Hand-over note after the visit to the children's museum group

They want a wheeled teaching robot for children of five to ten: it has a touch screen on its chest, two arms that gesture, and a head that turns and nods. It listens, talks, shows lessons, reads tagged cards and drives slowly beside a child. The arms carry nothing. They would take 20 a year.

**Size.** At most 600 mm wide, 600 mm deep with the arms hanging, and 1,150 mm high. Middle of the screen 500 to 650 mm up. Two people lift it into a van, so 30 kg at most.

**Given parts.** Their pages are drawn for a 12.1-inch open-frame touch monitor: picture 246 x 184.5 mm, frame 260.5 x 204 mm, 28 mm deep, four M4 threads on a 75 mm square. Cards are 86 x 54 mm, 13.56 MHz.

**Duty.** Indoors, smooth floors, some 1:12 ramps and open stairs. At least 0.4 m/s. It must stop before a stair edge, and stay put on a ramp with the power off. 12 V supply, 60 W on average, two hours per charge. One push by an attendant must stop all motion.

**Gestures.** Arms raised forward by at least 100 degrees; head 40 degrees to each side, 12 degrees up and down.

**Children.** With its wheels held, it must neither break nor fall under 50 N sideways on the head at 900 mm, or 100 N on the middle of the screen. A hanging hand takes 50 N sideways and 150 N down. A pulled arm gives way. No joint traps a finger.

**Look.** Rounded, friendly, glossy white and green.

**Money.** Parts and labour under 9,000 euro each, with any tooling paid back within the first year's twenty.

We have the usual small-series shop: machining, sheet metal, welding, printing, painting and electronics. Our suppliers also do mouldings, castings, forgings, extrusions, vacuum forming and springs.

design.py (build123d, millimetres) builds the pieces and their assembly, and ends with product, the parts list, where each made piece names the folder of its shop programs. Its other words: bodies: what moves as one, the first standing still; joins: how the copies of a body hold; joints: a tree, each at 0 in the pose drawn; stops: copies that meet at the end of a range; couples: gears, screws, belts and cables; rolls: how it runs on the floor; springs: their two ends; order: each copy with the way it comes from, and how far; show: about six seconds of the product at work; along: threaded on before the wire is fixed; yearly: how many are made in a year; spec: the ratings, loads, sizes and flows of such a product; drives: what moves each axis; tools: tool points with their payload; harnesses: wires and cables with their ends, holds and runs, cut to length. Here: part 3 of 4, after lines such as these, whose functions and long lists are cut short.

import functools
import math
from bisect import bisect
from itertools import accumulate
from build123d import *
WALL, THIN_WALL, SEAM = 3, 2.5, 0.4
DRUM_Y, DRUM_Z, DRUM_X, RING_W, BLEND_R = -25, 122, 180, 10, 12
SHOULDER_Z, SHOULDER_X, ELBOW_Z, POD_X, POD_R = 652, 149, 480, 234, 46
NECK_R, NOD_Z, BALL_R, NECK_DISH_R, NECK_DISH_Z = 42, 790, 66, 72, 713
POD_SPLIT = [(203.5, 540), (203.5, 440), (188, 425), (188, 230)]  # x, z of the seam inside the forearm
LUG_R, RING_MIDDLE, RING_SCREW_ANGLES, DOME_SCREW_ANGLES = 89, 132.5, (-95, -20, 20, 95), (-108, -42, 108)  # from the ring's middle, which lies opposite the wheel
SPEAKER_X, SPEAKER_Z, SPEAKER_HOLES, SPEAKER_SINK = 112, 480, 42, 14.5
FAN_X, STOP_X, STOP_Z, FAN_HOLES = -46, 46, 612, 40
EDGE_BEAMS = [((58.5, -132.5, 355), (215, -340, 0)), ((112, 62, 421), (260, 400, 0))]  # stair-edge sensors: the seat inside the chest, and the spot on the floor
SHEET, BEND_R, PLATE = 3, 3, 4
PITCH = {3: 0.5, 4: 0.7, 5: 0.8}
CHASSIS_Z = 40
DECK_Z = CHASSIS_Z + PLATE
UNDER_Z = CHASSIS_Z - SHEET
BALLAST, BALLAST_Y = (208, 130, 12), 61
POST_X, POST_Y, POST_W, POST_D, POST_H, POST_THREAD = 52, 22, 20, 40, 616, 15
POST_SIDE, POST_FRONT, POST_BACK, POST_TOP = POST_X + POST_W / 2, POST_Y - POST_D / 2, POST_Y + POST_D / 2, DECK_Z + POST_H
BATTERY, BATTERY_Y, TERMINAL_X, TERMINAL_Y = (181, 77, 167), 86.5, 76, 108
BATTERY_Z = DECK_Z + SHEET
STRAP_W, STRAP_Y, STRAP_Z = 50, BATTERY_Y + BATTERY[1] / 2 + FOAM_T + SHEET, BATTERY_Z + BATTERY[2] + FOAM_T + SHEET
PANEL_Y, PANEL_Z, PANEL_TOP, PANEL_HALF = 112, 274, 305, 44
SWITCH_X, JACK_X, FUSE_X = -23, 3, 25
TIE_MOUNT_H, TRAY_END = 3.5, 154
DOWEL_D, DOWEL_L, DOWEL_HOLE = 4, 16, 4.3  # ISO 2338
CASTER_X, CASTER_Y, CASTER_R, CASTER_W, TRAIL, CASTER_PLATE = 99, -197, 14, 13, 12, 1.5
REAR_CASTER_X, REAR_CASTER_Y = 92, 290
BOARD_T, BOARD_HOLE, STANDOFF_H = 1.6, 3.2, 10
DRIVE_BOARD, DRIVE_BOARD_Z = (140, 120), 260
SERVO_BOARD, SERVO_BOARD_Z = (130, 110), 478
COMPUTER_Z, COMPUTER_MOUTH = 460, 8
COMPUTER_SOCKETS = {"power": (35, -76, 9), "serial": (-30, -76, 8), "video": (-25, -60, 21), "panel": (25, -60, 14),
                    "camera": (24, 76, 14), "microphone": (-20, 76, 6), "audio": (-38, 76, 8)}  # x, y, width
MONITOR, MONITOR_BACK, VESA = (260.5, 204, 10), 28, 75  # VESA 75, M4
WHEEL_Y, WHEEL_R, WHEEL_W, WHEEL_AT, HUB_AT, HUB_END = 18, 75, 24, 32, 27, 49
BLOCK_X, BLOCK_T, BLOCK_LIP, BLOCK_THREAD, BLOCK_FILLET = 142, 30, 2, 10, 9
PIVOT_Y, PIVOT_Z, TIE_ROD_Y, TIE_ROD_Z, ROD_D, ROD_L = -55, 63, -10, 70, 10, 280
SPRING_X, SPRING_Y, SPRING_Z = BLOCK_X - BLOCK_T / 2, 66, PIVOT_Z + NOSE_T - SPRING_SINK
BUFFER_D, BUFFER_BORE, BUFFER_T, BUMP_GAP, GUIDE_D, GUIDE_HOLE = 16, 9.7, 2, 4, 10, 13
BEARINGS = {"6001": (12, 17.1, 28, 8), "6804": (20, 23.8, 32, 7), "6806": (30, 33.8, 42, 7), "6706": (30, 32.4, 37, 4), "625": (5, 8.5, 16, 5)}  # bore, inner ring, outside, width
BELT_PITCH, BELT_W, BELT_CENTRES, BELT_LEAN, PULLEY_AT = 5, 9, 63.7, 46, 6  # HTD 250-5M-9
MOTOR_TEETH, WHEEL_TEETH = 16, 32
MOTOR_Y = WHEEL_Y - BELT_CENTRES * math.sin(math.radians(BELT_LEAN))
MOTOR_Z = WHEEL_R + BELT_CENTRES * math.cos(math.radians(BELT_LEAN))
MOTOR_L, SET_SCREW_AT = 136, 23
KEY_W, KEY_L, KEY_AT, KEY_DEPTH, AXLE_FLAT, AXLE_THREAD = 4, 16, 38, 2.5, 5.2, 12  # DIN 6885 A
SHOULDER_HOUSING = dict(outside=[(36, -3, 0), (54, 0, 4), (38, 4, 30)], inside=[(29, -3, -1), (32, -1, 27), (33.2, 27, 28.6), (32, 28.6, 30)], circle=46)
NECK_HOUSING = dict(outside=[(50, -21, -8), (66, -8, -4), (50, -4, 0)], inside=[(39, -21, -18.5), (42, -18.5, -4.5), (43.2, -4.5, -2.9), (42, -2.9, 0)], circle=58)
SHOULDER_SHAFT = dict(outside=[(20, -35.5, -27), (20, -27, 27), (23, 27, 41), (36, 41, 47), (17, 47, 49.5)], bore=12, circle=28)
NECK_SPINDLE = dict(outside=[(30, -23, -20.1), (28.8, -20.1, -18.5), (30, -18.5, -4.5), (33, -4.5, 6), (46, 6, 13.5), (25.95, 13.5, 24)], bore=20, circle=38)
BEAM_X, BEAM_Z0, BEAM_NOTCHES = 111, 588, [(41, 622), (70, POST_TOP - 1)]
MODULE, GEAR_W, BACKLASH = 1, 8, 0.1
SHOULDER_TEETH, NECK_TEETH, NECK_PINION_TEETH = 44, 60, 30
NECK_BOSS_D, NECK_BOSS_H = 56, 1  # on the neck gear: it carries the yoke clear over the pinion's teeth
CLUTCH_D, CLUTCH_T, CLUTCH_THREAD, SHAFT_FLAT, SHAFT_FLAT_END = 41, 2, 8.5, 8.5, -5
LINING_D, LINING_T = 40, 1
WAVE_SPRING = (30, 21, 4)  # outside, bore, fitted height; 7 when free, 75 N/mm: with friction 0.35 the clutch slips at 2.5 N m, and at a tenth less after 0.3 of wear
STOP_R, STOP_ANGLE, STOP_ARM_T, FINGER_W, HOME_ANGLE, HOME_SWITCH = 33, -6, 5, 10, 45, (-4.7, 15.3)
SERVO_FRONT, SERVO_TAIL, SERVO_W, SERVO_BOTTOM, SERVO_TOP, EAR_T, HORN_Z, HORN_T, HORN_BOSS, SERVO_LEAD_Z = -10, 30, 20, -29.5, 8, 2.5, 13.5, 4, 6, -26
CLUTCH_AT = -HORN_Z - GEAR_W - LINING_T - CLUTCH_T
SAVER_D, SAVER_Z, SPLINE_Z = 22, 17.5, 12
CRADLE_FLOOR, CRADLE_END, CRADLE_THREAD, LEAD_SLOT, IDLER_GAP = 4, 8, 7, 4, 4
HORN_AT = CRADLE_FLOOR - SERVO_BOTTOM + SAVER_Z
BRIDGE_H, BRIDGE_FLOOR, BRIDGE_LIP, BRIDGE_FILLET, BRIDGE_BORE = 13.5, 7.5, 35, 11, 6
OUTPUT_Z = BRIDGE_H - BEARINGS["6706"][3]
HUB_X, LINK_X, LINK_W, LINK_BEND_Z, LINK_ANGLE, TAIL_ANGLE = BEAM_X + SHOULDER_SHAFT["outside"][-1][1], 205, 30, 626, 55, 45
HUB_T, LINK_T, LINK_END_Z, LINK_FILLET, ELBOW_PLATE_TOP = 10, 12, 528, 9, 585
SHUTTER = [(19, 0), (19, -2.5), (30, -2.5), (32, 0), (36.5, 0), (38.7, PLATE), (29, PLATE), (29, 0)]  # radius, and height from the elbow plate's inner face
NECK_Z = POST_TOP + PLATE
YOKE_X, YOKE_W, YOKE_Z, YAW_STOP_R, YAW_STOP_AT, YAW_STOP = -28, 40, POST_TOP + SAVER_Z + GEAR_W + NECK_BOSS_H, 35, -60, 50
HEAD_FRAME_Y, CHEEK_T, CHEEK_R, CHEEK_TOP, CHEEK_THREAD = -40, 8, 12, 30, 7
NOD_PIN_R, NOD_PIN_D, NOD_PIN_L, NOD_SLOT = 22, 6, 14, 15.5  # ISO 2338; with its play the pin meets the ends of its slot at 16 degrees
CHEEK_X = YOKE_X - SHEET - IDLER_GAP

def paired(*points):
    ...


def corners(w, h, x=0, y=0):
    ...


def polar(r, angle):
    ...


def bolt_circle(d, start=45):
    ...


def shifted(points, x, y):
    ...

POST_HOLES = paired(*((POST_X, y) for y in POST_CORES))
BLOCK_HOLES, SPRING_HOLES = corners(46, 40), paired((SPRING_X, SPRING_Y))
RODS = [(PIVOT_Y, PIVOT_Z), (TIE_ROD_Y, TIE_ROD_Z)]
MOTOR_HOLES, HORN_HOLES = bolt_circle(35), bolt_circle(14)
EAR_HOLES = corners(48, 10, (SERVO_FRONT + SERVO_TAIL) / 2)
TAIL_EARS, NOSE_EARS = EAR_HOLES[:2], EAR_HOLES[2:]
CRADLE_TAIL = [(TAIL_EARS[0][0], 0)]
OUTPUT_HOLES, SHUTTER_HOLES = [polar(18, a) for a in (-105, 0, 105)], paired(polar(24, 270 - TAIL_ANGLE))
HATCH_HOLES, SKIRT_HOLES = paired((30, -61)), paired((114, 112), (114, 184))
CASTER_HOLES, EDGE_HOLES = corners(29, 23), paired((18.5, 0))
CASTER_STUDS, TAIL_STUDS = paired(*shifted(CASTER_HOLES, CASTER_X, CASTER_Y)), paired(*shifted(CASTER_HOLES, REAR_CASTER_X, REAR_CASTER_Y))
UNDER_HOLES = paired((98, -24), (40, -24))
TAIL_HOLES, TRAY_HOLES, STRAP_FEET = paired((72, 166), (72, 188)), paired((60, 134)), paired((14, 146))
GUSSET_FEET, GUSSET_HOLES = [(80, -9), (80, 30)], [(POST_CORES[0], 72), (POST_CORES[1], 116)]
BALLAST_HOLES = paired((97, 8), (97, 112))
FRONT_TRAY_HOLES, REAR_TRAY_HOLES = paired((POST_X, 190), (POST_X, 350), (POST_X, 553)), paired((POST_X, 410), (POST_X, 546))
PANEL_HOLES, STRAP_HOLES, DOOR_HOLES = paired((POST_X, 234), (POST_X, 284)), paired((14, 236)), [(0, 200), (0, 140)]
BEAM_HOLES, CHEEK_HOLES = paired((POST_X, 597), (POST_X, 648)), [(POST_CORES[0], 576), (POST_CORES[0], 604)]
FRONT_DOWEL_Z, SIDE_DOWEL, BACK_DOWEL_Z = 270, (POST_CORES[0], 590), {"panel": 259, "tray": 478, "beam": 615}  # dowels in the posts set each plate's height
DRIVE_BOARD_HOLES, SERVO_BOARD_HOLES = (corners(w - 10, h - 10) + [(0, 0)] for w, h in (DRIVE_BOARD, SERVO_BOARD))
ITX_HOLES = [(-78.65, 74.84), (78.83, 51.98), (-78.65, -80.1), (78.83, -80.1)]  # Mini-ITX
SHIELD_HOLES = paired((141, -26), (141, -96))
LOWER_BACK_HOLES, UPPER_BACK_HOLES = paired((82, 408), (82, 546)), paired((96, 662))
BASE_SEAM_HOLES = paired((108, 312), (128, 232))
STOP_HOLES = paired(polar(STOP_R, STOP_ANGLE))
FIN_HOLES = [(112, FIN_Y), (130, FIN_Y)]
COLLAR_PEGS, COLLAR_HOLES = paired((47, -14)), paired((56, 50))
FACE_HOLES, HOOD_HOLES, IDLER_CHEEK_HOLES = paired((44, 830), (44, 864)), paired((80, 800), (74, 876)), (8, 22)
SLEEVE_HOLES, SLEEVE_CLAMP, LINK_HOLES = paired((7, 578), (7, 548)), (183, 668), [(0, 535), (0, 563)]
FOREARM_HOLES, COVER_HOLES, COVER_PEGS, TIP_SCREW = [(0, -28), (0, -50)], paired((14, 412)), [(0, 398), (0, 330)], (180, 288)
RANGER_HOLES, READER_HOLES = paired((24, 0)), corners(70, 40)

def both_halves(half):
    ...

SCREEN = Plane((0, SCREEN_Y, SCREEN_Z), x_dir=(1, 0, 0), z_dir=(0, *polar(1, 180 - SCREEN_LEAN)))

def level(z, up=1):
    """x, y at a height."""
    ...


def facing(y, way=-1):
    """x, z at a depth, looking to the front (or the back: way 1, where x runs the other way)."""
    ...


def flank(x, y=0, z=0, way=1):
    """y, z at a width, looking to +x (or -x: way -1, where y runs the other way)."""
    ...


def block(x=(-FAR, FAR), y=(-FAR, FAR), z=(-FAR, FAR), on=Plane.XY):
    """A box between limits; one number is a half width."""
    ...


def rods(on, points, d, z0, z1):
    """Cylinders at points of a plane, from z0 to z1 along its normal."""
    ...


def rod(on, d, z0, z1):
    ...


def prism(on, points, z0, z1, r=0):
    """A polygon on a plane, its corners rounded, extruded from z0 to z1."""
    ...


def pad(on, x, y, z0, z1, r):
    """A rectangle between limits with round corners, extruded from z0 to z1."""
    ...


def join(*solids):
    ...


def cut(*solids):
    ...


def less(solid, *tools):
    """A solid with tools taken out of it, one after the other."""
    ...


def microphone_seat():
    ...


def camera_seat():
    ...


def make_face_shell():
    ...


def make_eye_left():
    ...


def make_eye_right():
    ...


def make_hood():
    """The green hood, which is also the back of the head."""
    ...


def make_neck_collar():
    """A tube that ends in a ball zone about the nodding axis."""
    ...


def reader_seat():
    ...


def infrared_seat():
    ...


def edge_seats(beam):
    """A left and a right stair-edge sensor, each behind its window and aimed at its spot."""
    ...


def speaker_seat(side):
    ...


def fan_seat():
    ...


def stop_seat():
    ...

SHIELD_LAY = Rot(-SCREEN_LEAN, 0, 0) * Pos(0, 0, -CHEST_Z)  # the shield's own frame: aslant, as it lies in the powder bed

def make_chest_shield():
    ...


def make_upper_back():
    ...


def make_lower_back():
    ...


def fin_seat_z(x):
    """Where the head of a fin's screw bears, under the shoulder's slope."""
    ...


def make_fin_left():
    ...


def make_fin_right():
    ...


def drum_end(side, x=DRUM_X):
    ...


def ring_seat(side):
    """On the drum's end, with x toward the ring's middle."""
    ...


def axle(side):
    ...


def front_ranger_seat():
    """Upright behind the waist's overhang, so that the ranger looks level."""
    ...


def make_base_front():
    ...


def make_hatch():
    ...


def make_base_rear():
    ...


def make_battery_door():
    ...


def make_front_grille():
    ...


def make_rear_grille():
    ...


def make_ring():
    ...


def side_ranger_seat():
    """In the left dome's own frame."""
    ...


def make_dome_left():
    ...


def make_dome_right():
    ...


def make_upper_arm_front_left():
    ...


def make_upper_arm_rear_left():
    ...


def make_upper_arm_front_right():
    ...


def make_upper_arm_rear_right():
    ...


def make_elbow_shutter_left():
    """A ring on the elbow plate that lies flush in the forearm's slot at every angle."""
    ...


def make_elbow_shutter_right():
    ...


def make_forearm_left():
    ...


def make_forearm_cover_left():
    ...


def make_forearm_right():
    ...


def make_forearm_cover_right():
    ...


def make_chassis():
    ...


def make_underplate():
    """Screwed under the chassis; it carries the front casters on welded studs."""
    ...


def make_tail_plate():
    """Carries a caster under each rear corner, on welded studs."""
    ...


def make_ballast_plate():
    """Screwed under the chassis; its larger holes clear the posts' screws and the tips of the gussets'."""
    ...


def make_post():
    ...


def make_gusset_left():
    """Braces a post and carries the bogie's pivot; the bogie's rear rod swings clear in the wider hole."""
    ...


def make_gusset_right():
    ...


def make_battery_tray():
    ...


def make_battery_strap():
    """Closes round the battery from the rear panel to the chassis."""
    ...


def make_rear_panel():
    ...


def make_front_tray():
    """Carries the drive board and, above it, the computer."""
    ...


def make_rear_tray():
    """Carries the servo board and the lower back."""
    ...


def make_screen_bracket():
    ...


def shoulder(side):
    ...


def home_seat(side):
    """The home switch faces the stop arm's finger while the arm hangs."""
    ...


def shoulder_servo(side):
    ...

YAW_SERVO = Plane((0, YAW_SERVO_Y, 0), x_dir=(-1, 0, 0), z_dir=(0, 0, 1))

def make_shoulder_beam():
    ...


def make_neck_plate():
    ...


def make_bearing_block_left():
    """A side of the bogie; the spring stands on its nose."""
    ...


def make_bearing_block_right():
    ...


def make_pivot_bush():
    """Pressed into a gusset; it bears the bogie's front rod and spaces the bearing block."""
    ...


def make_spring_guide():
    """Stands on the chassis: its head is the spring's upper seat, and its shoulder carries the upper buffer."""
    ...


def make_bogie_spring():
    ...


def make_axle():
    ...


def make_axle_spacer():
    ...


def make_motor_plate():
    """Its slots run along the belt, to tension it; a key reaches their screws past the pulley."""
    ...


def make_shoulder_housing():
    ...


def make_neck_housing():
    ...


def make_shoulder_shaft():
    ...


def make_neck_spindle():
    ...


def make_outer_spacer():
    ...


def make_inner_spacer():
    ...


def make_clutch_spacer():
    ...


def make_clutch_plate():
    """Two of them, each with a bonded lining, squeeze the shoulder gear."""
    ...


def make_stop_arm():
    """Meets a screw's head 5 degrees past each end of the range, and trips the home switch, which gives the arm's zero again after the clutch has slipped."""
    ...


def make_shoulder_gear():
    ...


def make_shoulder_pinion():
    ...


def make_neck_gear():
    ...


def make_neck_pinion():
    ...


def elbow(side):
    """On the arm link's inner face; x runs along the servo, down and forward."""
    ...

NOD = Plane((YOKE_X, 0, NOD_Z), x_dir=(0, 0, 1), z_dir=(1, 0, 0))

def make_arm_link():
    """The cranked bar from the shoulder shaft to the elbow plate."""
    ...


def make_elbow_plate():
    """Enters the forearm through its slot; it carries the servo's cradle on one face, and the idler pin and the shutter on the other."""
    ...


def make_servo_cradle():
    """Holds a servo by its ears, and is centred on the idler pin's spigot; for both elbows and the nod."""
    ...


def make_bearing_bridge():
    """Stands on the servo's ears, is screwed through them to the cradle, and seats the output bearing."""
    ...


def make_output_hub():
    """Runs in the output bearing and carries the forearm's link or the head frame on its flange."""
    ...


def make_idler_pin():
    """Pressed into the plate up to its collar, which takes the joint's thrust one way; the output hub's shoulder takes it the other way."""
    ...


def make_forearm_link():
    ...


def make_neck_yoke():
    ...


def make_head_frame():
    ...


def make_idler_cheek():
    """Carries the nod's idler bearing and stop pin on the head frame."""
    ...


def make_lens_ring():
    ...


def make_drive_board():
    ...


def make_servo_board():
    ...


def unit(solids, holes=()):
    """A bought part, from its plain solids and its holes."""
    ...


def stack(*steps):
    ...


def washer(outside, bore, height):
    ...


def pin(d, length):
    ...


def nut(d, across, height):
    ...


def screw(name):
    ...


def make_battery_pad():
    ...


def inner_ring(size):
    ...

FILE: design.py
def outer_ring(size):
    _, ring, outside, width = BEARINGS[size]
    return washer(outside, ring + 0.2, width)


def circlip(outside, bore, thick, gap):
    return unit(stack((outside, 0, thick)), [rod(Plane.XY, bore, 0, thick) + block((0, outside), gap / 2, (0, thick))])


def make_lock_nut():
    """Sizes of DIN 981 KM4; it sets the clutch, and locks itself."""
    return unit(stack((32, 0, 6)), stack((20, 0, 6)) + [block((14, 17), 2, (0, 6), Plane(Rot(0, 0, a))) for a in (45, 135, 225, 315)])


def make_slot_nut():
    """For slot 6; z = 0 is the profile's face and y runs along the slot."""
    return unit([prism(facing(0), both_halves([(2.6, -5.4), (5, -3.2), (5, -1.8), (2.9, -1.8), (2.9, -0.5), (0, -0.5)]), -5, 5)], stack((5, -6, 0)))


def make_key():
    return unit([pad(Plane((0, 6 - KEY_DEPTH, KEY_AT), x_dir=(0, 0, 1), z_dir=(0, 1, 0)), KEY_L / 2 - 0.1, KEY_W / 2, 0, KEY_W, KEY_W / 2 - 0.01)])


def make_wheel():
    with BuildPart() as part:
        add(rod(Plane.XY, 2 * WHEEL_R, WHEEL_AT, WHEEL_AT + WHEEL_W))
        fillet(part.edges().filter_by(GeomType.CIRCLE), 3)
        cut(*stack((112, WHEEL_AT, WHEEL_AT + 9), (112, WHEEL_AT + WHEEL_W - 9, WHEEL_AT + WHEEL_W)))
        join(rod(Plane.XY, 30, HUB_AT, HUB_END))
        cut(rod(Plane.XY, 12, 0, 60) + block(KEY_W / 2 + 0.02, (0, 7.8), (0, 60)))
    return part.part


def pulley_r(teeth):
    return teeth * BELT_PITCH / (2 * math.pi) - 0.57


def pulley(teeth, bore, hub):  # the teeth of pulleys and belt are not drawn
    r = pulley_r(teeth)
    return unit(stack((2 * r + 5.5, PULLEY_AT, PULLEY_AT + 1), (2 * r, PULLEY_AT, PULLEY_AT + 12), (2 * r + 5.5, PULLEY_AT + 12, PULLEY_AT + 13), (hub, PULLEY_AT, HUB_AT)),
                [rod(Plane.XY, bore, 0, 30) + rod(Plane((0, 0, SET_SCREW_AT), z_dir=(0, 1, 0)), 4, 0, 20)])


def make_belt():
    """About the wheel's axis, with the motor on +Y."""
    large, small = pulley_r(WHEEL_TEETH), pulley_r(MOTOR_TEETH)
    lean = math.degrees(math.asin((large - small) / BELT_CENTRES))
    with BuildPart() as part:
        with BuildSketch():
            for more, mode in ((1.8, Mode.ADD), (0, Mode.SUBTRACT)):
                below = [polar(large + more, a) for a in (180 - lean, 270, lean)]
                above = shifted([polar(small + more, a) for a in (lean, 90, 180 - lean)], 0, BELT_CENTRES)
                with BuildLine():
                    ThreePointArc(*below)
                    Line(below[2], above[0])
                    ThreePointArc(*above)
                    Line(above[2], below[0])
                make_face(mode=mode)
        extrude(amount=BELT_W)
    return part.part


def make_gearmotor():
    """Pilot, gearbox, motor, brake and encoder."""
    return unit(stack((25, 0, 2), (42, -39, 0), (41, -102, -39), (38, -123, -102), (36, -MOTOR_L, -123)), stack((8.1, -9, 2)) + rods(Plane.XY, MOTOR_HOLES, 4, -8, 0))


def make_gearmotor_shaft():
    return unit(stack((8, -9, HUB_AT)), [block(4, (3.3, 5), (PULLEY_AT + 2, 30))])


def make_servo():
    return unit([pad(Plane.XY, (SERVO_FRONT, SERVO_TAIL), SERVO_W / 2, SERVO_BOTTOM, SERVO_TOP, 1.5), pad(Plane.XY, (SERVO_FRONT - 7.3, SERVO_TAIL + 7.3), 9.5, -EAR_T, 0, 2)],
                stack((6.1, 2, SERVO_TOP)) + rods(Plane.XY, EAR_HOLES, 3.4, -EAR_T, 0))


def make_servo_horn():
    return unit(stack((HORN_BOSS, 2, HORN_Z + 2), (20, HORN_Z - HORN_T, HORN_Z)), rods(Plane.XY, HORN_HOLES, 3, 0, HORN_Z))


def make_servo_shaft():  # its 25 splines are not drawn
    return unit(stack((HORN_BOSS, 2, SPLINE_Z)), stack((3, SPLINE_Z - 6, SPLINE_Z)))


def make_servo_saver():
    return unit(stack((SAVER_D, SERVO_TOP + 0.5, SAVER_Z), (HORN_BOSS, SPLINE_Z, SAVER_Z + 2)),
                [rod(Plane.XY, HORN_BOSS, 0, SPLINE_Z) + rod(Plane.XY, 3.2, 0, 30), *rods(level(SAVER_Z), HORN_HOLES, 3, -5, 0)])


def make_caster_plate():
    return unit([pad(Plane.XY, 19, 16, UNDER_Z - CASTER_PLATE, UNDER_Z, 3), *stack((6, UNDER_Z - 7, UNDER_Z), (10, UNDER_Z - 7, UNDER_Z - 5.6))], rods(Plane.XY, CASTER_HOLES, 3.4, 0, UNDER_Z))


def make_caster_fork():
    crown = UNDER_Z - 5.5
    legs = [prism(flank(0), [(-6, crown + 2), (TRAIL - 6, CASTER_R - 5), (TRAIL + 7, CASTER_R - 3), (6, crown + 2)], s * (CASTER_W / 2 + 0.3), s * (CASTER_W / 2 + 1.8), 2) for s in (1, -1)]
    return unit([rod(Plane.XY, 22, crown, UNDER_Z - CASTER_PLATE - 0.05), *legs, rod(flank(0, TRAIL, CASTER_R), 4, -9, 9)], stack((6.1, crown, UNDER_Z)))


def make_caster_wheel():
    with BuildPart() as part:
        Cylinder(CASTER_R, CASTER_W)
        fillet(part.edges().filter_by(GeomType.CIRCLE), 5.5)
        Hole(2.05)
    return part.part


def make_battery():
    with BuildPart() as part:
        Box(*BATTERY, align=(Align.CENTER, Align.CENTER, Align.MIN))
        fillet(part.edges(), 3.5)
        posts = paired((TERMINAL_X, TERMINAL_Y - BATTERY_Y))
        join(*rods(level(BATTERY[2]), posts, 12, 0, 2))
        cut(*rods(level(BATTERY[2]), posts, 5, -8, 2))
    return part.part


def make_monitor():
    w, h, t = MONITOR
    return unit([block(w / 2, h / 2, (-t, 0)), pad(Plane.XY, 75, 55, -MONITOR_BACK, -t, 5)], rods(level(-MONITOR_BACK), corners(VESA, VESA), 4, 0, 8))


def make_computer():
    fins = [block((x, x + 2), (-10, 50), (6, 28)) for x in range(-37, 38, 6)]
    sockets = [block((x - w / 2, x + w / 2), (y - 3, y + 3), (0, COMPUTER_MOUTH)) for x, y, w in COMPUTER_SOCKETS.values()]
    return unit([block(85, 85, (0, BOARD_T)), block(38, (-10, 50), (0, 6)), *fins, block(34, (-48, -18), (0, 7)), block((-85, -60), (-40, 60), (0, 16)), *sockets],
                rods(Plane.XY, ITX_HOLES, 3.6, 0, BOARD_T))


def make_ranger():
    return unit([block(28, 10, (-BOARD_T, 0)), *rods(Plane.XY, paired((11.5, 0)), 14, 0, 12), block(5, 2.5, (-7.6, 0))], rods(Plane.XY, RANGER_HOLES, 3.2, -2, 0))


def make_edge_sensor():
    return unit([pad(Plane.XY, 22.2, 3.8, -1.5, 0, 3.7), block(14.75, 6.5, (-1.5, 12)), block(4, 2.5, (-7.5, 0))], rods(Plane.XY, EDGE_HOLES, 3.2, -2, 0))


def make_tag_reader():
    return unit([block(40, 25, (-BOARD_T, 0)), block(12, (-4, 14), (-5, 0)), block(5, (-20.5, -15.5), (-7.6, 0))], rods(Plane.XY, READER_HOLES, 3.2, -2, 0))


def make_infrared_dome():
    return unit([Solid.make_sphere(9, level(1.5), angle1=0), *stack((20, 0, 1.5), (12, -16, 0))])


def make_speaker():
    return unit([pad(Plane.XY, 26, 26, -2.5, 0, 5), Solid.make_cone(15, 22, 9, level(-11.5)), rod(Plane.XY, 30, -20, -11), block(3, (14, 24), (-12, -2))],
                rods(Plane.XY, corners(SPEAKER_HOLES, SPEAKER_HOLES), 3.4, -3, 0) + [Solid.make_cone(8, 21, 7, level(-7))])


def make_fan():
    struts = [block(24, 1.5, (-10, -8), Plane(Rot(0, 0, a))) for a in (45, 135)]
    blades = [block((10, 23), 5, 0.5, Plane(Rot(0, 0, a * 360 / 7) * Pos(0, 0, -4) * Rot(30, 0, 0))) for a in range(7)]
    return unit([less(pad(Plane.XY, 25, 25, -10, 0, 4), stack((48, -10, 0))), *struts, rod(Plane.XY, 24, -10, -0.5), *blades], rods(Plane.XY, corners(FAN_HOLES, FAN_HOLES), 3.4, -10, 0))


def make_stop_button():
    with BuildPart() as part:
        add(rod(Plane.XY, 36, 12, 21))
        fillet(part.edges().sort_by(Axis.Z)[-1], 6)
        join(*stack((29, 0, 5), (22, -20, 12)))
    return part.part


def make_main_switch():
    barbs = [prism(facing(0), [(s * 9.4, -SHEET - 0.1), (s * 10.1, -SHEET - 0.1), (s * 9.4, -8)], -2, 2) for s in (1, -1)]
    slits = [less(block((s * 7.8, s * 11), 2.6, (-10, 0)), block((s * 8.7, s * 11), 2, (-11, -1))) for s in (1, -1)]
    tabs = [block((x - 0.4, x + 0.4), 2.4, (-17, -11)) for x in (-3.5, 3.5)]
    return unit([block(10.5, 7.5, (0, 2)), block(9.5, 6.35, (-11, 0)), prism(facing(0), [(-8, 2), (8, 2), (8, 5), (-8, 3)], -5, 5), *barbs, *tabs], slits)


def make_charge_socket():
    return unit(stack((10, 0, 2), (8, -8, 0), (6.5, -13, -8)), stack((5.6, -8, 2)))


def make_fuse_holder():
    return unit(stack((12, 2, 9), (16, 0, 2), (12, -12, 0), (10, -30, -12)))


def make_camera():
    return unit(stack((14, -26, 0), (10, 0, 1)))


def make_tie_mount():
    return unit([block(6.25, 6.25, (0, 1)), block(3.5, 3.5, (0, TIE_MOUNT_H))], [block(1.5, 4, (1, 2.3)) + block(4, 1.5, (1, 2.3))])


# ================================================================ where each copy stands; the robot's left is +x
SIDES = {"left": 1, "right": -1}
HOME = [Location()]


def at(on, points=((0, 0),), lift=0, flip=False, turn=0):
    """Places at points of a plane, lifted along its normal, and turned over for a screw that comes from behind."""
    return [on.location * Pos(x, y, lift) * Rot(180 * flip, 0, turn) for x, y in points]


def each(planes, *how, **more):
    return [place for on in planes for place in at(on, *how, **more)]


def along(planes, *lifts, **more):
    return [place for on in planes for lift in lifts for place in at(on, lift=lift, **more)]


AXLES = [axle(s) for s in (1, -1)]
MOTORS = [flank(s * BLOCK_X, MOTOR_Y, MOTOR_Z, s) for s in (1, -1)]
CASTER_AXES = paired((CASTER_X, CASTER_Y)) + paired((REAR_CASTER_X, REAR_CASTER_Y))
SHOULDERS, SHOULDER_SERVOS = [shoulder(s) for s in (1, -1)], [shoulder_servo(s) for s in (1, -1)]
SHAFTS = [Plane(shoulder(s).location * Rot(0, 0, s * 45)) for s in (1, -1)]
CRADLES = [elbow(1), elbow(-1), NOD]
IDLERS = [on.offset(-thick) for on, thick in zip(CRADLES, (PLATE, PLATE, SHEET))]
HOME_SEATS, EDGE_SEATS = [home_seat(s) for s in (1, -1)], [on for beam in EDGE_BEAMS for on in edge_seats(beam)]
HORN_FACES = [flank(s * (LINK_X + HORN_AT), 0, ELBOW_Z, s) for s in (1, -1)]
NECK, YAW = level(NECK_Z), YAW_SERVO.offset(POST_TOP)
SMALL_SERVOS = [on.offset(HORN_AT - SAVER_Z) for on in CRADLES] + [YAW]
BRIDGES = SMALL_SERVOS[:3]
OUTPUT_HUBS = [Plane(on.origin, x_dir=(0, 0, 1), z_dir=on.z_dir) for on in BRIDGES]
RINGS, DOMES = [ring_seat(s) for s in (1, -1)], [drum_end(s).offset(RING_W) for s in (1, -1)]
SPRING_SEATS = [Plane((x, y, SPRING_Z)) for x, y in SPRING_HOLES]
LEFT_RANGER = Plane(DOMES[0].location * side_ranger_seat().location)
RANGERS = [front_ranger_seat(), LEFT_RANGER, Plane(*((-v.X, v.Y, v.Z) for v in (LEFT_RANGER.origin, LEFT_RANGER.x_dir, LEFT_RANGER.z_dir)))]
SPEAKERS = [speaker_seat(s) for s in (1, -1)]
DRIVE_BOARD_ON, COMPUTER_ON = (Plane((0, POST_FRONT - STANDOFF_H, z), x_dir=(1, 0, 0), z_dir=(0, -1, 0)) for z in (DRIVE_BOARD_Z, COMPUTER_Z))
SERVO_BOARD_ON = Plane((0, POST_BACK + STANDOFF_H, SERVO_BOARD_Z), x_dir=(-1, 0, 0), z_dir=(0, 1, 0))
BOARDS = [(DRIVE_BOARD_ON, DRIVE_BOARD_HOLES), (COMPUTER_ON, ITX_HOLES), (SERVO_BOARD_ON, SERVO_BOARD_HOLES)]
PANEL = facing(PANEL_Y, 1)
SLOT_SEATS = {  # on the posts' faces
    "Gusset": at(flank(POST_SIDE), GUSSET_HOLES) + at(flank(-POST_SIDE), GUSSET_HOLES, flip=True),
    "Front tray": at(facing(POST_FRONT), FRONT_TRAY_HOLES),
    "Rear tray": at(facing(POST_BACK, 1), REAR_TRAY_HOLES),
    "Panel": at(facing(POST_BACK, 1), PANEL_HOLES),
    "Screen bracket": at(flank(POST_SIDE), CHEEK_HOLES) + at(flank(-POST_SIDE), CHEEK_HOLES, flip=True),
    "Beam": at(facing(POST_BACK, 1), BEAM_HOLES),
}
UP, DOWN, FRONT, BACK, LEFT, RIGHT = (0, 0, 1), (0, 0, -1), (0, -1, 0), (0, 1, 0), (1, 0, 0), (-1, 0, 0)

TIE_MOUNTS = {  # the copy that it sticks on, where, and the way it faces
    "battery": ("Post-1", (POST_SIDE, POST_Y, 258), LEFT),
    "power": ("Post-1", (POST_SIDE, POST_Y, 352), LEFT),
    "audio": ("Post-2", (POST_W - POST_SIDE, POST_Y, 572), LEFT),
    "link": ("Post-2", (-POST_SIDE, POST_Y, 352), RIGHT),
    "minus": ("Battery strap-1", (0, BATTERY_Y, STRAP_Z), UP),
    "front edge": ("Front tray-1", (-16, POST_FRONT - SHEET, 350), FRONT),
    "rear edge": ("Rear tray-1", (8, POST_BACK + SHEET, 409), BACK),
    "chest": ("Front tray-1", (0, POST_FRONT - SHEET, 350), FRONT),
    "neck": ("Front tray-1", (0, POST_FRONT - SHEET, 588), FRONT),
    "yoke": ("Neck yoke-1", (YOKE_X, 0, 738), LEFT),
    "head": ("Head frame-1", (28, HEAD_FRAME_Y, 850), BACK),
    **{f"{side} shoulder": ("Shoulder beam-1", (s * 92, POST_BACK + SHEET, 600), BACK) for side, s in SIDES.items()},
    **{f"{side} elbow": ("Shoulder beam-1", (s * 76, POST_BACK, 600), FRONT) for side, s in SIDES.items()},
}
IN_PRODUCT_FRAME = ["Base front", "Base rear", "Hatch", "Battery door", "Front grille", "Rear grille", "Upper back", "Lower back", "Face shell", "Hood", "Neck collar",
                    "Battery tray", "Battery strap", "Rear panel", "Screen bracket", "Shoulder beam", "Neck yoke", "Head frame",
                    *(f"{name} {side}" for side in SIDES for name in ("Eye", "Fin", "Upper arm front", "Upper arm rear", "Forearm", "Forearm cover", "Elbow shutter", "Gusset"))]
SHELL_SCREW = "TAPPING 2.9x9.5"
SCREWS = {  # those in metal go in with medium thread locker, but for terminals and covers
    **{f"{name} screw": ("ISO7380 M5x8", [place * Pos(0, 0, SHEET) for place in seats]) for name, seats in SLOT_SEATS.items()},
    "Post screw": ("ISO7380 M5x16", at(level(CHASSIS_Z), POST_HOLES, flip=True) + at(NECK, POST_HOLES)),
    "Rod set screw": ("ISO4026 M5x8", [at(level(z - ROD_D / 2 - 8), [(s * SPRING_X, y)], flip=True)[0] for s in (1, -1) for y, z in RODS]),
    "Guide screw": ("ISO7380 M5x12", at(level(CHASSIS_Z), SPRING_HOLES, flip=True)),
    "Underplate screw": ("ISO7380 M4x8", at(level(UNDER_Z), UNDER_HOLES, flip=True)),
    "Wheel screw": ("ISO7380 M5x12", along(AXLES, HUB_END + 1.2)),
    "Terminal screw": ("ISO7380 M5x8", at(level(BATTERY_Z + BATTERY[2] + 2), paired((TERMINAL_X, TERMINAL_Y)))),
    "Link screw": ("ISO7380 M5x16", each([flank(s * (LINK_X - PLATE), way=-s) for s in (1, -1)], LINK_HOLES)),
    "Skirt screw": ("ISO7380 M4x10", at(level(CHASSIS_Z), SKIRT_HOLES, flip=True)),
    "Tail screw": ("ISO7380 M4x8", at(level(UNDER_Z), TAIL_HOLES, flip=True)),
    "Ballast screw": ("ISO7380 M4x16", at(level(CHASSIS_Z - BALLAST[2]), BALLAST_HOLES, flip=True)),
    "Deck screw": ("ISO7380 M4x8", at(level(DECK_Z + SHEET), paired(*GUSSET_FEET) + TRAY_HOLES)),
    "Hatch screw": ("ISO7380 M4x12", at(level(UNDER_Z), HATCH_HOLES, flip=True)),
    "Strap foot screw": ("ISO7380 M4x10", at(level(BATTERY_Z + SHEET), STRAP_FEET)),
    "Strap screw": ("ISO7380 M3x6", at(facing(POST_BACK + 2 * SHEET, 1), STRAP_HOLES)),
    "Door screw": ("ISO7380 M3x6", at(facing(STRAP_Y + 3, 1), DOOR_HOLES)),
    "Motor plate screw": ("ISO7380 M4x10", each(AXLES, BLOCK_HOLES, SHEET)),
    "Motor screw": ("ISO7380 M4x10", each(MOTORS, MOTOR_HOLES, SHEET)),
    "Monitor screw": ("ISO7380 M4x10", at(SCREEN, corners(VESA, VESA), -MONITOR_BACK - SHEET, True)),
    "Shield screw": ("ISO7380 M4x10", at(SCREEN, SHIELD_HOLES, -MONITOR_BACK - SHEET, True)),
    "Back screw": ("ISO7380 M3x8", at(facing(POST_BACK + 2 * SHEET, 1), LOWER_BACK_HOLES + UPPER_BACK_HOLES)),
    "Pulley set screw": ("ISO4026 M4x6", [on.location * Pos(0, flat + 6, SET_SCREW_AT) * Rot(-90, 0, 0) for pair in zip(AXLES, MOTORS) for on, flat in zip(pair, (AXLE_FLAT, 3.3))]),
    "Board screw": ("ISO7380 M3x6", [place for on, holes in BOARDS for place in at(on, holes, BOARD_T)]),
    "Housing screw": ("ISO4762 M3x8", each(SHOULDERS, bolt_circle(SHOULDER_HOUSING["circle"]), 4) + at(NECK, bolt_circle(NECK_HOUSING["circle"]), -8, True)),
    "Shoulder stop screw": ("ISO4762 M5x12", each(SHOULDERS, STOP_HOLES, -SHEET, True)),
    "Neck stop screw": ("ISO4026 M5x30", at(level(POST_TOP + 30), [polar(YAW_STOP_R, YAW_STOP_AT)])),
    "Saver screw": ("ISO7380 M3x12", along(SMALL_SERVOS, SAVER_Z + 2)),
    "Servo screw": ("ISO7380 M3x6", each(SHOULDER_SERVOS + [YAW], EAR_HOLES, -EAR_T, True)),
    "Pinion screw": ("ISO7380 M3x12", each(SHOULDER_SERVOS, HORN_HOLES, HORN_Z + GEAR_W) + at(YAW, HORN_HOLES, SAVER_Z + GEAR_W)),
    "Hub screw": ("ISO4762 M3x16", each(SHOULDERS, bolt_circle(SHOULDER_SHAFT["circle"]), HUB_X + HUB_T - BEAM_X)),
    "Yoke screw": ("ISO4762 M3x20", at(level(YOKE_Z + SHEET), bolt_circle(NECK_SPINDLE["circle"]))),
    "Horn screw": ("ISO7380 M3x6", each(CRADLES, HORN_HOLES, HORN_AT + SHEET)),
    "Cheek screw": ("ISO4762 M3x8", at(facing(HEAD_FRAME_Y - SHEET), [(CHEEK_X - CHEEK_T / 2, NOD_Z + z) for z in IDLER_CHEEK_HOLES])),
    "Sleeve screw": ("ISO7380 M3x6", each([flank(s * (LINK_X - PLATE - 3), way=-s) for s in (1, -1)], SLEEVE_HOLES)),
    "Cradle screw": ("ISO7380 M3x8", each(IDLERS, CRADLE_TAIL, flip=True)),
    "Ear screw": ("ISO4762 M3x16", each(BRIDGES, TAIL_EARS, BRIDGE_FLOOR)),
    "Bridge screw": ("ISO4762 M3x45", each(IDLERS, NOSE_EARS, flip=True)),
    "Output screw": ("ISO7380 M3x6", each(OUTPUT_HUBS, OUTPUT_HOLES, SAVER_Z + SHEET)),
    "Shutter screw": ("ISO7380 M3x6", each([flank(s * (LINK_X - PLATE + SHUTTER[1][1]), 0, ELBOW_Z, -s) for s in (1, -1)], SHUTTER_HOLES)),
    "Collar screw": ("ISO7380 M3x8", at(NECK, COLLAR_HOLES, 3)),
    "Forearm screw": (SHELL_SCREW, each(HORN_FACES, FOREARM_HOLES, flip=True)),
    "Cover screw": (SHELL_SCREW, each([flank(s * (POD_SPLIT[-1][0] - 3), way=-s) for s in (1, -1)], COVER_HOLES)),
    "Tip screw": ("TAPPING 2.9x16", each([flank(s * TIP_SCREW[0], 0, TIP_SCREW[1], -s) for s in (1, -1)])),
    "Sleeve clamp screw": (SHELL_SCREW, at(facing(3, 1), paired(SLEEVE_CLAMP)[::-1])),
    "Face screw": (SHELL_SCREW, at(facing(HEAD_FRAME_Y, 1), FACE_HOLES)),
    "Hood screw": (SHELL_SCREW, at(facing(3, 1), HOOD_HOLES)),
    "Fin screw": ("TAPPING 2.9x16", [at(level(fin_seat_z(x)), [(x, y)], flip=True)[0] for x, y in paired(*FIN_HOLES)]),
    "Fan screw": ("TAPPING 2.9x16", at(fan_seat(), corners(FAN_HOLES, FAN_HOLES), -10, True)),
    "Base seam screw": (SHELL_SCREW, at(facing(3, 1), BASE_SEAM_HOLES)),
    "Ring screw": (SHELL_SCREW, each(RINGS, [polar(LUG_R, a) for a in RING_SCREW_ANGLES], WALL)),
    "Dome screw": (SHELL_SCREW, [place for s, on in zip((1, -1), RINGS) for place in at(on, [polar(LUG_R, s * a) for a in DOME_SCREW_ANGLES], RING_W + 3)]),
    "Ranger screw": (SHELL_SCREW, each(RANGERS, RANGER_HOLES, -BOARD_T, True)),
    "Sensor screw": (SHELL_SCREW, each(EDGE_SEATS, EDGE_HOLES, -1.5, True)),
    "Reader screw": (SHELL_SCREW, at(reader_seat(), READER_HOLES, -BOARD_T, True)),
    "Speaker screw": (SHELL_SCREW, each(SPEAKERS, corners(SPEAKER_HOLES, SPEAKER_HOLES), -2.5, True)),
}
PLACES = {
    **{name: HOME for name in IN_PRODUCT_FRAME},
    **{name: places for name, (size, places) in SCREWS.items()},
    "Chest shield": [SHIELD_LAY.inverse()],
    "Ring": each(RINGS), "Dome left": at(DOMES[0]), "Dome right": at(DOMES[1]),
    "Lens ring": at(camera_seat()), "Camera": at(camera_seat()), "Microphone": at(microphone_seat(), lift=-12),
    "Chassis": at(level(CHASSIS_Z)), "Underplate": at(level(UNDER_Z)), "Tail plate": at(level(UNDER_Z)), "Ballast plate": at(level(CHASSIS_Z - BALLAST[2])),
    "Bogie rod": each(flank(-ROD_L / 2, y, z) for y, z in RODS), "Pivot bush": each(flank(s * (POST_SIDE + SHEET), PIVOT_Y, PIVOT_Z, s) for s in (1, -1)),
    "Bogie spring": each(SPRING_SEATS), "Spring guide": each(SPRING_SEATS), "Buffer": along(SPRING_SEATS, DECK_Z - SPRING_Z, BUMP_GAP),
    "Dowel": (at(facing(POST_FRONT), paired((POST_X, FRONT_DOWEL_Z)), PLATE - DOWEL_L) + at(facing(POST_BACK, 1), paired(*((POST_X, z) for z in BACK_DOWEL_Z.values())), PLATE - DOWEL_L)
              + along([flank(s * POST_SIDE, *SIDE_DOWEL, s) for s in (1, -1)], PLATE - DOWEL_L)),
    "Post": at(level(DECK_Z), paired((POST_X, POST_Y))), "Slot nut": [place for seats in SLOT_SEATS.values() for place in seats],
    "Front tray": at(facing(POST_FRONT)), "Rear tray": at(facing(POST_BACK, 1)), "Neck plate": at(level(POST_TOP)),
    "Caster plate": at(level(0), CASTER_AXES), "Caster fork": at(level(0), CASTER_AXES), "Caster wheel": each(flank(x, y + TRAIL, CASTER_R) for x, y in CASTER_AXES),
    "Weld stud": at(level(UNDER_Z), CASTER_STUDS + TAIL_STUDS, flip=True),
    "Stud nut": at(level(UNDER_Z - CASTER_PLATE), CASTER_STUDS + TAIL_STUDS, flip=True),
    "Bearing block left": at(AXLES[0]), "Bearing block right": at(AXLES[1]), "Axle": each(AXLES), "Axle spacer": along(AXLES, -20), "Axle clip": along(AXLES, -29.1),
    "Wheel bearing outer": along(AXLES, -28, -8), "Wheel bearing inner": along(AXLES, -28, -8),
    "Motor plate": each(flank(x, WHEEL_Y, WHEEL_R) for x in (BLOCK_X, -BLOCK_X - SHEET)),
    "Gearmotor": each(MOTORS), "Gearmotor shaft": each(MOTORS), "Motor pulley": each(MOTORS), "Wheel pulley": each(AXLES),
    "Belt": [at(on, lift=PULLEY_AT + 2, turn=s * BELT_LEAN)[0] for s, on in zip((1, -1), AXLES)],
    "Key": each(AXLES), "Wheel": each(AXLES), "Wheel washer": along(AXLES, HUB_END),
    "Shoulder housing": each(SHOULDERS), "Shoulder shaft": each(SHAFTS), "Shoulder circlip": along(SHOULDERS, 27),
    "Shoulder bearing outer": along(SHOULDERS, -1, 20), "Shoulder bearing inner": along(SHOULDERS, -1, 20),
    "Outer spacer": along(SHOULDERS, 6), "Inner spacer": along(SHOULDERS, 6), "Clutch spacer": along(SHOULDERS, STOP_ARM_T + CLUTCH_T + LINING_T - HORN_Z),
    "Clutch plate": along(SHAFTS, LINING_T - HORN_Z, CLUTCH_AT), "Clutch lining": along(SHAFTS, -HORN_Z, CLUTCH_AT + CLUTCH_T),
    "Shoulder gear": along(SHOULDERS, -HORN_Z - GEAR_W, turn=180 / SHOULDER_TEETH),
    "Clutch spring": along(SHAFTS, CLUTCH_AT - WAVE_SPRING[2]), "Clutch nut": along(SHAFTS, CLUTCH_AT - WAVE_SPRING[2] - 6),
    "Home switch": each(HOME_SEATS), "Home switch nut": each(HOME_SEATS),
    "Stop arm": along(SHAFTS, CLUTCH_T + LINING_T - HORN_Z), "Shoulder stop nut": each(SHOULDERS, STOP_HOLES, turn=30),
    "Shoulder servo": each(SHOULDER_SERVOS), "Shoulder servo horn": each(SHOULDER_SERVOS), "Shoulder pinion": along(SHOULDER_SERVOS, HORN_Z),
    "Arm link": each(Plane((s * HUB_X, -s * LINK_W / 2, SHOULDER_Z), x_dir=(s, 0, 0), z_dir=(0, -s, 0)) for s in (1, -1)),
    "Elbow plate": each(flank(x, 0, ELBOW_Z) for x in (LINK_X - PLATE, -LINK_X)),
    "Servo": each(SMALL_SERVOS), "Servo shaft": each(SMALL_SERVOS), "Servo saver": each(SMALL_SERVOS), "Servo cradle": each(CRADLES), "Idler pin": each(IDLERS),
    "Idler bearing outer": along(IDLERS, -IDLER_GAP - 5), "Idler bearing inner": along(IDLERS, -IDLER_GAP - 5), "Forearm link": each(HORN_FACES),
    "Bearing bridge": each(BRIDGES), "Output hub": each(OUTPUT_HUBS), "Output bearing outer": along(BRIDGES, OUTPUT_Z), "Output bearing inner": along(BRIDGES, OUTPUT_Z),
    "Nod stop pin": at(NOD, [(NOD_PIN_R, 0)], -NOD_PIN_L - 0.5),
    "Neck housing": at(NECK), "Neck spindle": at(NECK), "Neck bearing outer": along([NECK], -18.5, -11.5), "Neck bearing inner": along([NECK], -18.5, -11.5),
    "Neck circlip": at(NECK, lift=-4.5), "Spindle circlip": at(NECK, lift=-20), "Neck gear": at(level(YOKE_Z - NECK_BOSS_H - GEAR_W)), "Neck pinion": at(YAW, lift=SAVER_Z),
    "Neck stop nut": at(NECK, [polar(YAW_STOP_R, YAW_STOP_AT)]), "Idler cheek": at(flank(CHEEK_X, 0, NOD_Z)),
    "Battery": at(level(BATTERY_Z), [(0, BATTERY_Y)]), "Main switch": at(PANEL, [(-SWITCH_X, PANEL_Z)]),
    "Battery pad": at(level(STRAP_Z - SHEET), [(0, BATTERY_Y)], flip=True) + at(facing(STRAP_Y - SHEET), [(0, 114)]),
    "Charge socket": at(PANEL, [(-JACK_X, PANEL_Z)]), "Socket nut": at(PANEL, [(-JACK_X, PANEL_Z)], -SHEET, True), "Fuse holder": at(PANEL, [(-FUSE_X, PANEL_Z)]),
    "Panel nut": at(PANEL, [(-FUSE_X, PANEL_Z)], -SHEET, True) + at(infrared_seat(), lift=-4, flip=True),
    "Drive board": at(DRIVE_BOARD_ON), "Servo board": at(SERVO_BOARD_ON), "Computer": at(COMPUTER_ON), "Monitor": at(SCREEN),
    "Standoff": [place for on, holes in BOARDS for place in at(on, holes, -STANDOFF_H)],
    "Ranger": each(RANGERS), "Edge sensor": each(EDGE_SEATS), "Tag reader": at(reader_seat()), "Infrared dome": at(infrared_seat()),
    "Speaker": each(SPEAKERS), "Fan": at(fan_seat()), "Stop button": at(stop_seat()), "Stop button nut": at(stop_seat(), lift=-4, flip=True),
    "Insert": at(SCREEN, SHIELD_HOLES, -MONITOR_BACK, True) + at(level(DECK_Z), HATCH_HOLES + SKIRT_HOLES, flip=True),
    "Tie mount": each(Plane(spot, x_dir=LEFT if way[2] else UP, z_dir=way) for _, spot, way in TIE_MOUNTS.values()),
}


def placed(name, piece=None):
    """Every copy of a piece; a screw is drawn from its size."""
    return [place * (piece or screw(SCREWS[name][0])) for place in PLACES[name]]


if __name__ == "__main__":
    assembly = Compound(children=[
        *placed("Chassis", make_chassis()),  # Chassis
        *placed("Face shell", make_face_shell()),  # Face shell
        *placed("Eye left", make_eye_left()),  # Eye left
        *placed("Eye right", make_eye_right()),  # Eye right
        *placed("Hood", make_hood()),  # Hood
        *placed("Neck collar", make_neck_collar()),  # Neck collar
        *placed("Chest shield", make_chest_shield()),  # Chest shield
        *placed("Upper back", make_upper_back()),  # Upper back
        *placed("Lower back", make_lower_back()),  # Lower back
        *placed("Fin left", make_fin_left()),  # Fin left
        *placed("Fin right", make_fin_right()),  # Fin right
        *placed("Base front", make_base_front()),  # Base front
        *placed("Hatch", make_hatch()),  # Hatch
        *placed("Base rear", make_base_rear()),  # Base rear
        *placed("Battery door", make_battery_door()),  # Battery door
        *placed("Front grille", make_front_grille()),  # Front grille
        *placed("Rear grille", make_rear_grille()),  # Rear grille
        *placed("Ring", make_ring()),  # Ring
        *placed("Dome left", make_dome_left()),  # Dome left
        *placed("Dome right", make_dome_right()),  # Dome right
        *placed("Upper arm front left", make_upper_arm_front_left()),  # Upper arm front left
        *placed("Upper arm rear left", make_upper_arm_rear_left()),  # Upper arm rear left
        *placed("Upper arm front right", make_upper_arm_front_right()),  # Upper arm front right
        *placed("Upper arm rear right", make_upper_arm_rear_right()),  # Upper arm rear right
        *placed("Forearm left", make_forearm_left()),  # Forearm left
        *placed("Forearm cover left", make_forearm_cover_left()),  # Forearm cover left
        *placed("Forearm right", make_forearm_right()),  # Forearm right
        *placed("Forearm cover right", make_forearm_cover_right()),  # Forearm cover right
        *placed("Elbow shutter left", make_elbow_shutter_left()),  # Elbow shutter left
        *placed("Elbow shutter right", make_elbow_shutter_right()),  # Elbow shutter right
        *placed("Underplate", make_underplate()),  # Underplate
        *placed("Tail plate", make_tail_plate()),  # Tail plate
        *placed("Ballast plate", make_ballast_plate()),  # Ballast plate
        *placed("Pivot bush", make_pivot_bush()),  # Pivot bush
        *placed("Spring guide", make_spring_guide()),  # Spring guide
        *placed("Bogie spring", make_bogie_spring()),  # Bogie spring
        *placed("Post", make_post()),  # Post
        *placed("Gusset left", make_gusset_left()),  # Gusset left
        *placed("Gusset right", make_gusset_right()),  # Gusset right
        *placed("Battery tray", make_battery_tray()),  # Battery tray
        *placed("Battery strap", make_battery_strap()),  # Battery strap
        *placed("Rear panel", make_rear_panel()),  # Rear panel
        *placed("Front tray", make_front_tray()),  # Front tray
        *placed("Rear tray", make_rear_tray()),  # Rear tray
        *placed("Screen bracket", make_screen_bracket()),  # Screen bracket
        *placed("Shoulder beam", make_shoulder_beam()),  # Shoulder beam
        *placed("Neck plate", make_neck_plate()),  # Neck plate
        *placed("Bearing block left", make_bearing_block_left()),  # Bearing block left
        *placed("Bearing block right", make_bearing_block_right()),  # Bearing block right
        *placed("Axle", make_axle()),  # Axle
        *placed("Axle spacer", make_axle_spacer()),  # Axle spacer
        *placed("Motor plate", make_motor_plate()),  # Motor plate
        *placed("Shoulder housing", make_shoulder_housing()),  # Shoulder housing
        *placed("Neck housing", make_neck_housing()),  # Neck housing
        *placed("Shoulder shaft", make_shoulder_shaft()),  # Shoulder shaft
        *placed("Neck spindle", make_neck_spindle()),  # Neck spindle
        *placed("Outer spacer", make_outer_spacer()),  # Outer spacer
        *placed("Inner spacer", make_inner_spacer()),  # Inner spacer
        *placed("Clutch spacer", make_clutch_spacer()),  # Clutch spacer
        *placed("Clutch plate", make_clutch_plate()),  # Clutch plate
        *placed("Stop arm", make_stop_arm()),  # Stop arm
        *placed("Shoulder gear", make_shoulder_gear()),  # Shoulder gear
        *placed("Shoulder pinion", make_shoulder_pinion()),  # Shoulder pinion
        *placed("Neck gear", make_neck_gear()),  # Neck gear
        *placed("Neck pinion", make_neck_pinion()),  # Neck pinion
        *placed("Arm link", make_arm_link()),  # Arm link
        *placed("Elbow plate", make_elbow_plate()),  # Elbow plate
        *placed("Servo cradle", make_servo_cradle()),  # Servo cradle
        *placed("Bearing bridge", make_bearing_bridge()),  # Bearing bridge
        *placed("Output hub", make_output_hub()),  # Output hub
        *placed("Idler pin", make_idler_pin()),  # Idler pin
        *placed("Forearm link", make_forearm_link()),  # Forearm link
        *placed("Neck yoke", make_neck_yoke()),  # Neck yoke
        *placed("Head frame", make_head_frame()),  # Head frame
        *placed("Idler cheek", make_idler_cheek()),  # Idler cheek
        *placed("Lens ring", make_lens_ring()),  # Lens ring
        *placed("Drive board", make_drive_board()),  # Drive board
        *placed("Servo board", make_servo_board()),  # Servo board
        *placed("Clutch spring", washer(*WAVE_SPRING)),  # Clutch spring
        *placed("Clutch lining", washer(LINING_D, 20.2, LINING_T)),  # Clutch lining
        *placed("Home switch", unit(stack((5, *HOME_SWITCH)))),  # Home switch
        *placed("Home switch nut", nut(5, 7, 2.5)),  # Home switch nut
        *placed("Bogie rod", pin(ROD_D - 0.03, ROD_L)),  # Bogie rod
        *placed("Dowel", pin(DOWEL_D, DOWEL_L)),  # Dowel
        *placed("Nod stop pin", pin(NOD_PIN_D, NOD_PIN_L)),  # Nod stop pin
        *placed("Buffer", washer(BUFFER_D, BUFFER_BORE, BUFFER_T)),  # Buffer
        *placed("Battery pad", make_battery_pad()),  # Battery pad
        *placed("Clutch nut", make_lock_nut()),  # Clutch nut
        *placed("Slot nut", make_slot_nut()),  # Slot nut
        *placed("Key", make_key()),  # Key
        *placed("Wheel", make_wheel()),  # Wheel
        *placed("Belt", make_belt()),  # Belt
        *placed("Gearmotor", make_gearmotor()),  # Gearmotor
        *placed("Gearmotor shaft", make_gearmotor_shaft()),  # Gearmotor shaft
        *placed("Servo", make_servo()),  # Servo
        *placed("Servo shaft", make_servo_shaft()),  # Servo shaft
        *placed("Servo saver", make_servo_saver()),  # Servo saver
        *placed("Caster plate", make_caster_plate()),  # Caster plate
        *placed("Caster fork", make_caster_fork()),  # Caster fork
        *placed("Caster wheel", make_caster_wheel()),  # Caster wheel
        *placed("Battery", make_battery()),  # Battery
        *placed("Monitor", make_monitor()),  # Monitor
        *placed("Computer", make_computer()),  # Computer
        *placed("Ranger", make_ranger()),  # Ranger
        *placed("Edge sensor", make_edge_sensor()),  # Edge sensor
        *placed("Tag reader", make_tag_reader()),  # Tag reader
        *placed("Infrared dome", make_infrared_dome()),  # Infrared dome
        *placed("Speaker", make_speaker()),  # Speaker
        *placed("Fan", make_fan()),  # Fan
        *placed("Stop button", make_stop_button()),  # Stop button
        *placed("Main switch", make_main_switch()),  # Main switch
        *placed("Charge socket", make_charge_socket()),  # Charge socket
        *placed("Fuse holder", make_fuse_holder()),  # Fuse holder
        *placed("Camera", make_camera()),  # Camera
        *placed("Tie mount", make_tie_mount()),  # Tie mount
        *placed("Shoulder servo", make_servo()),  # Shoulder servo
        *placed("Shoulder servo horn", make_servo_horn()),  # Shoulder servo horn
        *placed("Wheel pulley", pulley(WHEEL_TEETH, 12, 26)),  # Wheel pulley
        *placed("Motor pulley", pulley(MOTOR_TEETH, 8, 20)),  # Motor pulley
        *placed("Wheel bearing outer", outer_ring("6001")),  # Wheel bearing outer
        *placed("Wheel bearing inner", inner_ring("6001")),  # Wheel bearing inner
        *placed("Shoulder bearing outer", outer_ring("6804")),  # Shoulder bearing outer
        *placed("Shoulder bearing inner", inner_ring("6804")),  # Shoulder bearing inner
        *placed("Neck bearing outer", outer_ring("6806")),  # Neck bearing outer
        *placed("Neck bearing inner", inner_ring("6806")),  # Neck bearing inner
        *placed("Idler bearing outer", outer_ring("625")),  # Idler bearing outer
        *placed("Idler bearing inner", inner_ring("625")),  # Idler bearing inner
        *placed("Output bearing outer", outer_ring("6706")),  # Output bearing outer
        *placed("Output bearing inner", inner_ring("6706")),  # Output bearing inner
        *placed("Axle clip", circlip(18.5, 9, 1.1, 7.6)),  # Axle clip
        *placed("Shoulder circlip", circlip(33.2, 28.6, 1.5, 6)),  # Shoulder circlip
        *placed("Neck circlip", circlip(43.2, 38.6, 1.5, 8)),  # Neck circlip
        *placed("Spindle circlip", circlip(33.4, 28.8, 1.5, 4)),  # Spindle circlip
        *placed("Wheel washer", washer(15, 5.3, 1.2)),  # Wheel washer
        *placed("Standoff", washer(4.2, 3, STANDOFF_H)),  # Standoff
        *placed("Insert", unit(stack((5, -6, 0)), stack((4, -6, 0)))),  # Insert
        *placed("Weld stud", unit(stack((3, 0, 8)))),  # Weld stud
        *placed("Stud nut", nut(3, 5.5, 4)),  # Stud nut
        *placed("Socket nut", nut(8, 13, 4)),  # Socket nut
        *placed("Panel nut", nut(12, 18, 6)),  # Panel nut
        *placed("Stop button nut", washer(28, 22, 5)),  # Stop button nut
        *placed("Shoulder stop nut", nut(5, 8, 6.2)),  # Shoulder stop nut
        *placed("Neck stop nut", nut(5, 8, 4.7)),  # Neck stop nut
        *placed("Microphone", unit(stack((9.7, 0, 12)))),  # Microphone
        *placed("Gusset screw"),  # Gusset screw
        *placed("Front tray screw"),  # Front tray screw
        *placed("Rear tray screw"),  # Rear tray screw
        *placed("Panel screw"),  # Panel screw
        *placed("Screen bracket screw"),  # Screen bracket screw
        *placed("Beam screw"),  # Beam screw
        *placed("Post screw"),  # Post screw
        *placed("Rod set screw"),  # Rod set screw
        *placed("Guide screw"),  # Guide screw
        *placed("Underplate screw"),  # Underplate screw
        *placed("Wheel screw"),  # Wheel screw
        *placed("Terminal screw"),  # Terminal screw
        *placed("Link screw"),  # Link screw
        *placed("Skirt screw"),  # Skirt screw
        *placed("Tail screw"),  # Tail screw
        *placed("Ballast screw"),  # Ballast screw
        *placed("Deck screw"),  # Deck screw
        *placed("Hatch screw"),  # Hatch screw
        *placed("Strap screw"),  # Strap screw
        *placed("Door screw"),  # Door screw
        *placed("Motor plate screw"),  # Motor plate screw
        *placed("Motor screw"),  # Motor screw
        *placed("Monitor screw"),  # Monitor screw
        *placed("Shield screw"),  # Shield screw
        *placed("Back screw"),  # Back screw
        *placed("Pulley set screw"),  # Pulley set screw
        *placed("Strap foot screw"),  # Strap foot screw
        *placed("Board screw"),  # Board screw
        *placed("Housing screw"),  # Housing screw
        *placed("Shoulder stop screw"),  # Shoulder stop screw
        *placed("Neck stop screw"),  # Neck stop screw
        *placed("Saver screw"),  # Saver screw
        *placed("Servo screw"),  # Servo screw
        *placed("Pinion screw"),  # Pinion screw
        *placed("Hub screw"),  # Hub screw
        *placed("Yoke screw"),  # Yoke screw
        *placed("Horn screw"),  # Horn screw
        *placed("Cheek screw"),  # Cheek screw
        *placed("Sleeve screw"),  # Sleeve screw
        *placed("Cradle screw"),  # Cradle screw
        *placed("Ear screw"),  # Ear screw
        *placed("Bridge screw"),  # Bridge screw
        *placed("Output screw"),  # Output screw
        *placed("Shutter screw"),  # Shutter screw
        *placed("Forearm screw"),  # Forearm screw
        *placed("Cover screw"),  # Cover screw
        *placed("Tip screw"),  # Tip screw
        *placed("Sleeve clamp screw"),  # Sleeve clamp screw
        *placed("Face screw"),  # Face screw
        *placed("Hood screw"),  # Hood screw
        *placed("Collar screw"),  # Collar screw
        *placed("Fin screw"),  # Fin screw
        *placed("Fan screw"),  # Fan screw
        *placed("Base seam screw"),  # Base seam screw
        *placed("Ring screw"),  # Ring screw
        *placed("Dome screw"),  # Dome screw
        *placed("Ranger screw"),  # Ranger screw
        *placed("Sensor screw"),  # Sensor screw
        *placed("Reader screw"),  # Reader screw
        *placed("Speaker screw"),  # Speaker screw
    ])


# ================================================================ the product
def copies(*names, share=0, of=1):
    """The copies of these pieces, or one of several equal shares of each (share 0 of 2: the left side's)."""
    return [f"{name}-{k + 1}" for name in names for k in range(len(PLACES[name]) * share // of, len(PLACES[name]) * (share + 1) // of)]

def made(material, finish, *names):
    return {name: {"folder": name.lower().replace(" ", "_"), "material": material, "finish": finish} for name in names}


def bought(name, finish, material, grams, threads=(), **more):
    return {"bought": name, "finish": finish, "material": material, "grams": grams, **({"threads": threads} if threads else {}), **more}


def threads(on, points, d, z0, z1, pitch=None, male=False):
    return [{"male": male, "d": d, "pitch": pitch or PITCH[d], "from": on.from_local_coords((x, y, z0)), "to": on.from_local_coords((x, y, z1))} for x, y in points]


def stem(d, pitch, z0, z1, male=True):
    return threads(Plane.XY, [(0, 0)], d, z0, z1, pitch, male)


def sided(*names):
    return [f"{name} {side}" for name in names for side in SIDES]


WHITE, GREEN, ALUMINIUM = "#ecece8 paint", "#1d8016 paint", "aluminium"
GEARMOTOR = "geared DC motor 42 mm, 12 V 25 W, 25:1, with quadrature encoder and spring-applied brake 0.06 N m, 12 V 3 W"
LARGE_SERVO, SMALL_SERVO = (f"metal-geared bus servo 40 x 20, 360 degrees, reports angle and load, 7.4 V, {kind}" for kind in ("4.4 N m, with disc horn", "2 N m"))
CASTER = "swivel castor 28 x 13, polyurethane, 15 kg"
PIECES = {
    **made("PA12", WHITE, "Base front", "Base rear", "Hatch", "Battery door", "Chest shield", "Upper back", "Lower back", "Face shell", "Neck collar",
           *sided("Dome", "Upper arm front", "Upper arm rear")),
    **made("PA12", GREEN, "Hood", "Ring", *sided("Fin", "Forearm", "Forearm cover", "Elbow shutter")),
    **made("PA12", "black plastic", "Front grille", "Rear grille"),
    **made("resin", "black plastic", *sided("Eye")),
    **made("aluminium 5052-H32", ALUMINIUM, "Battery tray", "Battery strap", "Rear panel", "Front tray", "Rear tray", "Screen bracket",
           "Neck plate", "Head frame", "Forearm link", *sided("Gusset")),
    **made("structural steel S355", "zinc steel", "Shoulder beam", "Neck yoke", "Stop arm", "Elbow plate"),
    **made("mild steel S235", WHITE, "Underplate", "Tail plate"),
    **made("mild steel S235", "zinc steel", "Chassis", "Motor plate", "Ballast plate"),
    **made("stainless steel 304", "stainless steel", "Clutch plate"),
    **made("aluminium 6063-T6", ALUMINIUM, "Post"),
    **made("aluminium 6061-T6", ALUMINIUM, *sided("Bearing block"), "Idler cheek", "Shoulder housing", "Neck housing", "Neck spindle", "Axle spacer", "Outer spacer",
           "Inner spacer", "Clutch spacer", "Lens ring", "Arm link", "Servo cradle", "Bearing bridge", "Spring guide"),
    **made("aluminium 7075-T6", ALUMINIUM, "Shoulder shaft", "Output hub"),
    **made("spring steel", "steel", "Bogie spring"),
    **made("steel C45", "blackened steel", "Axle", "Idler pin"),
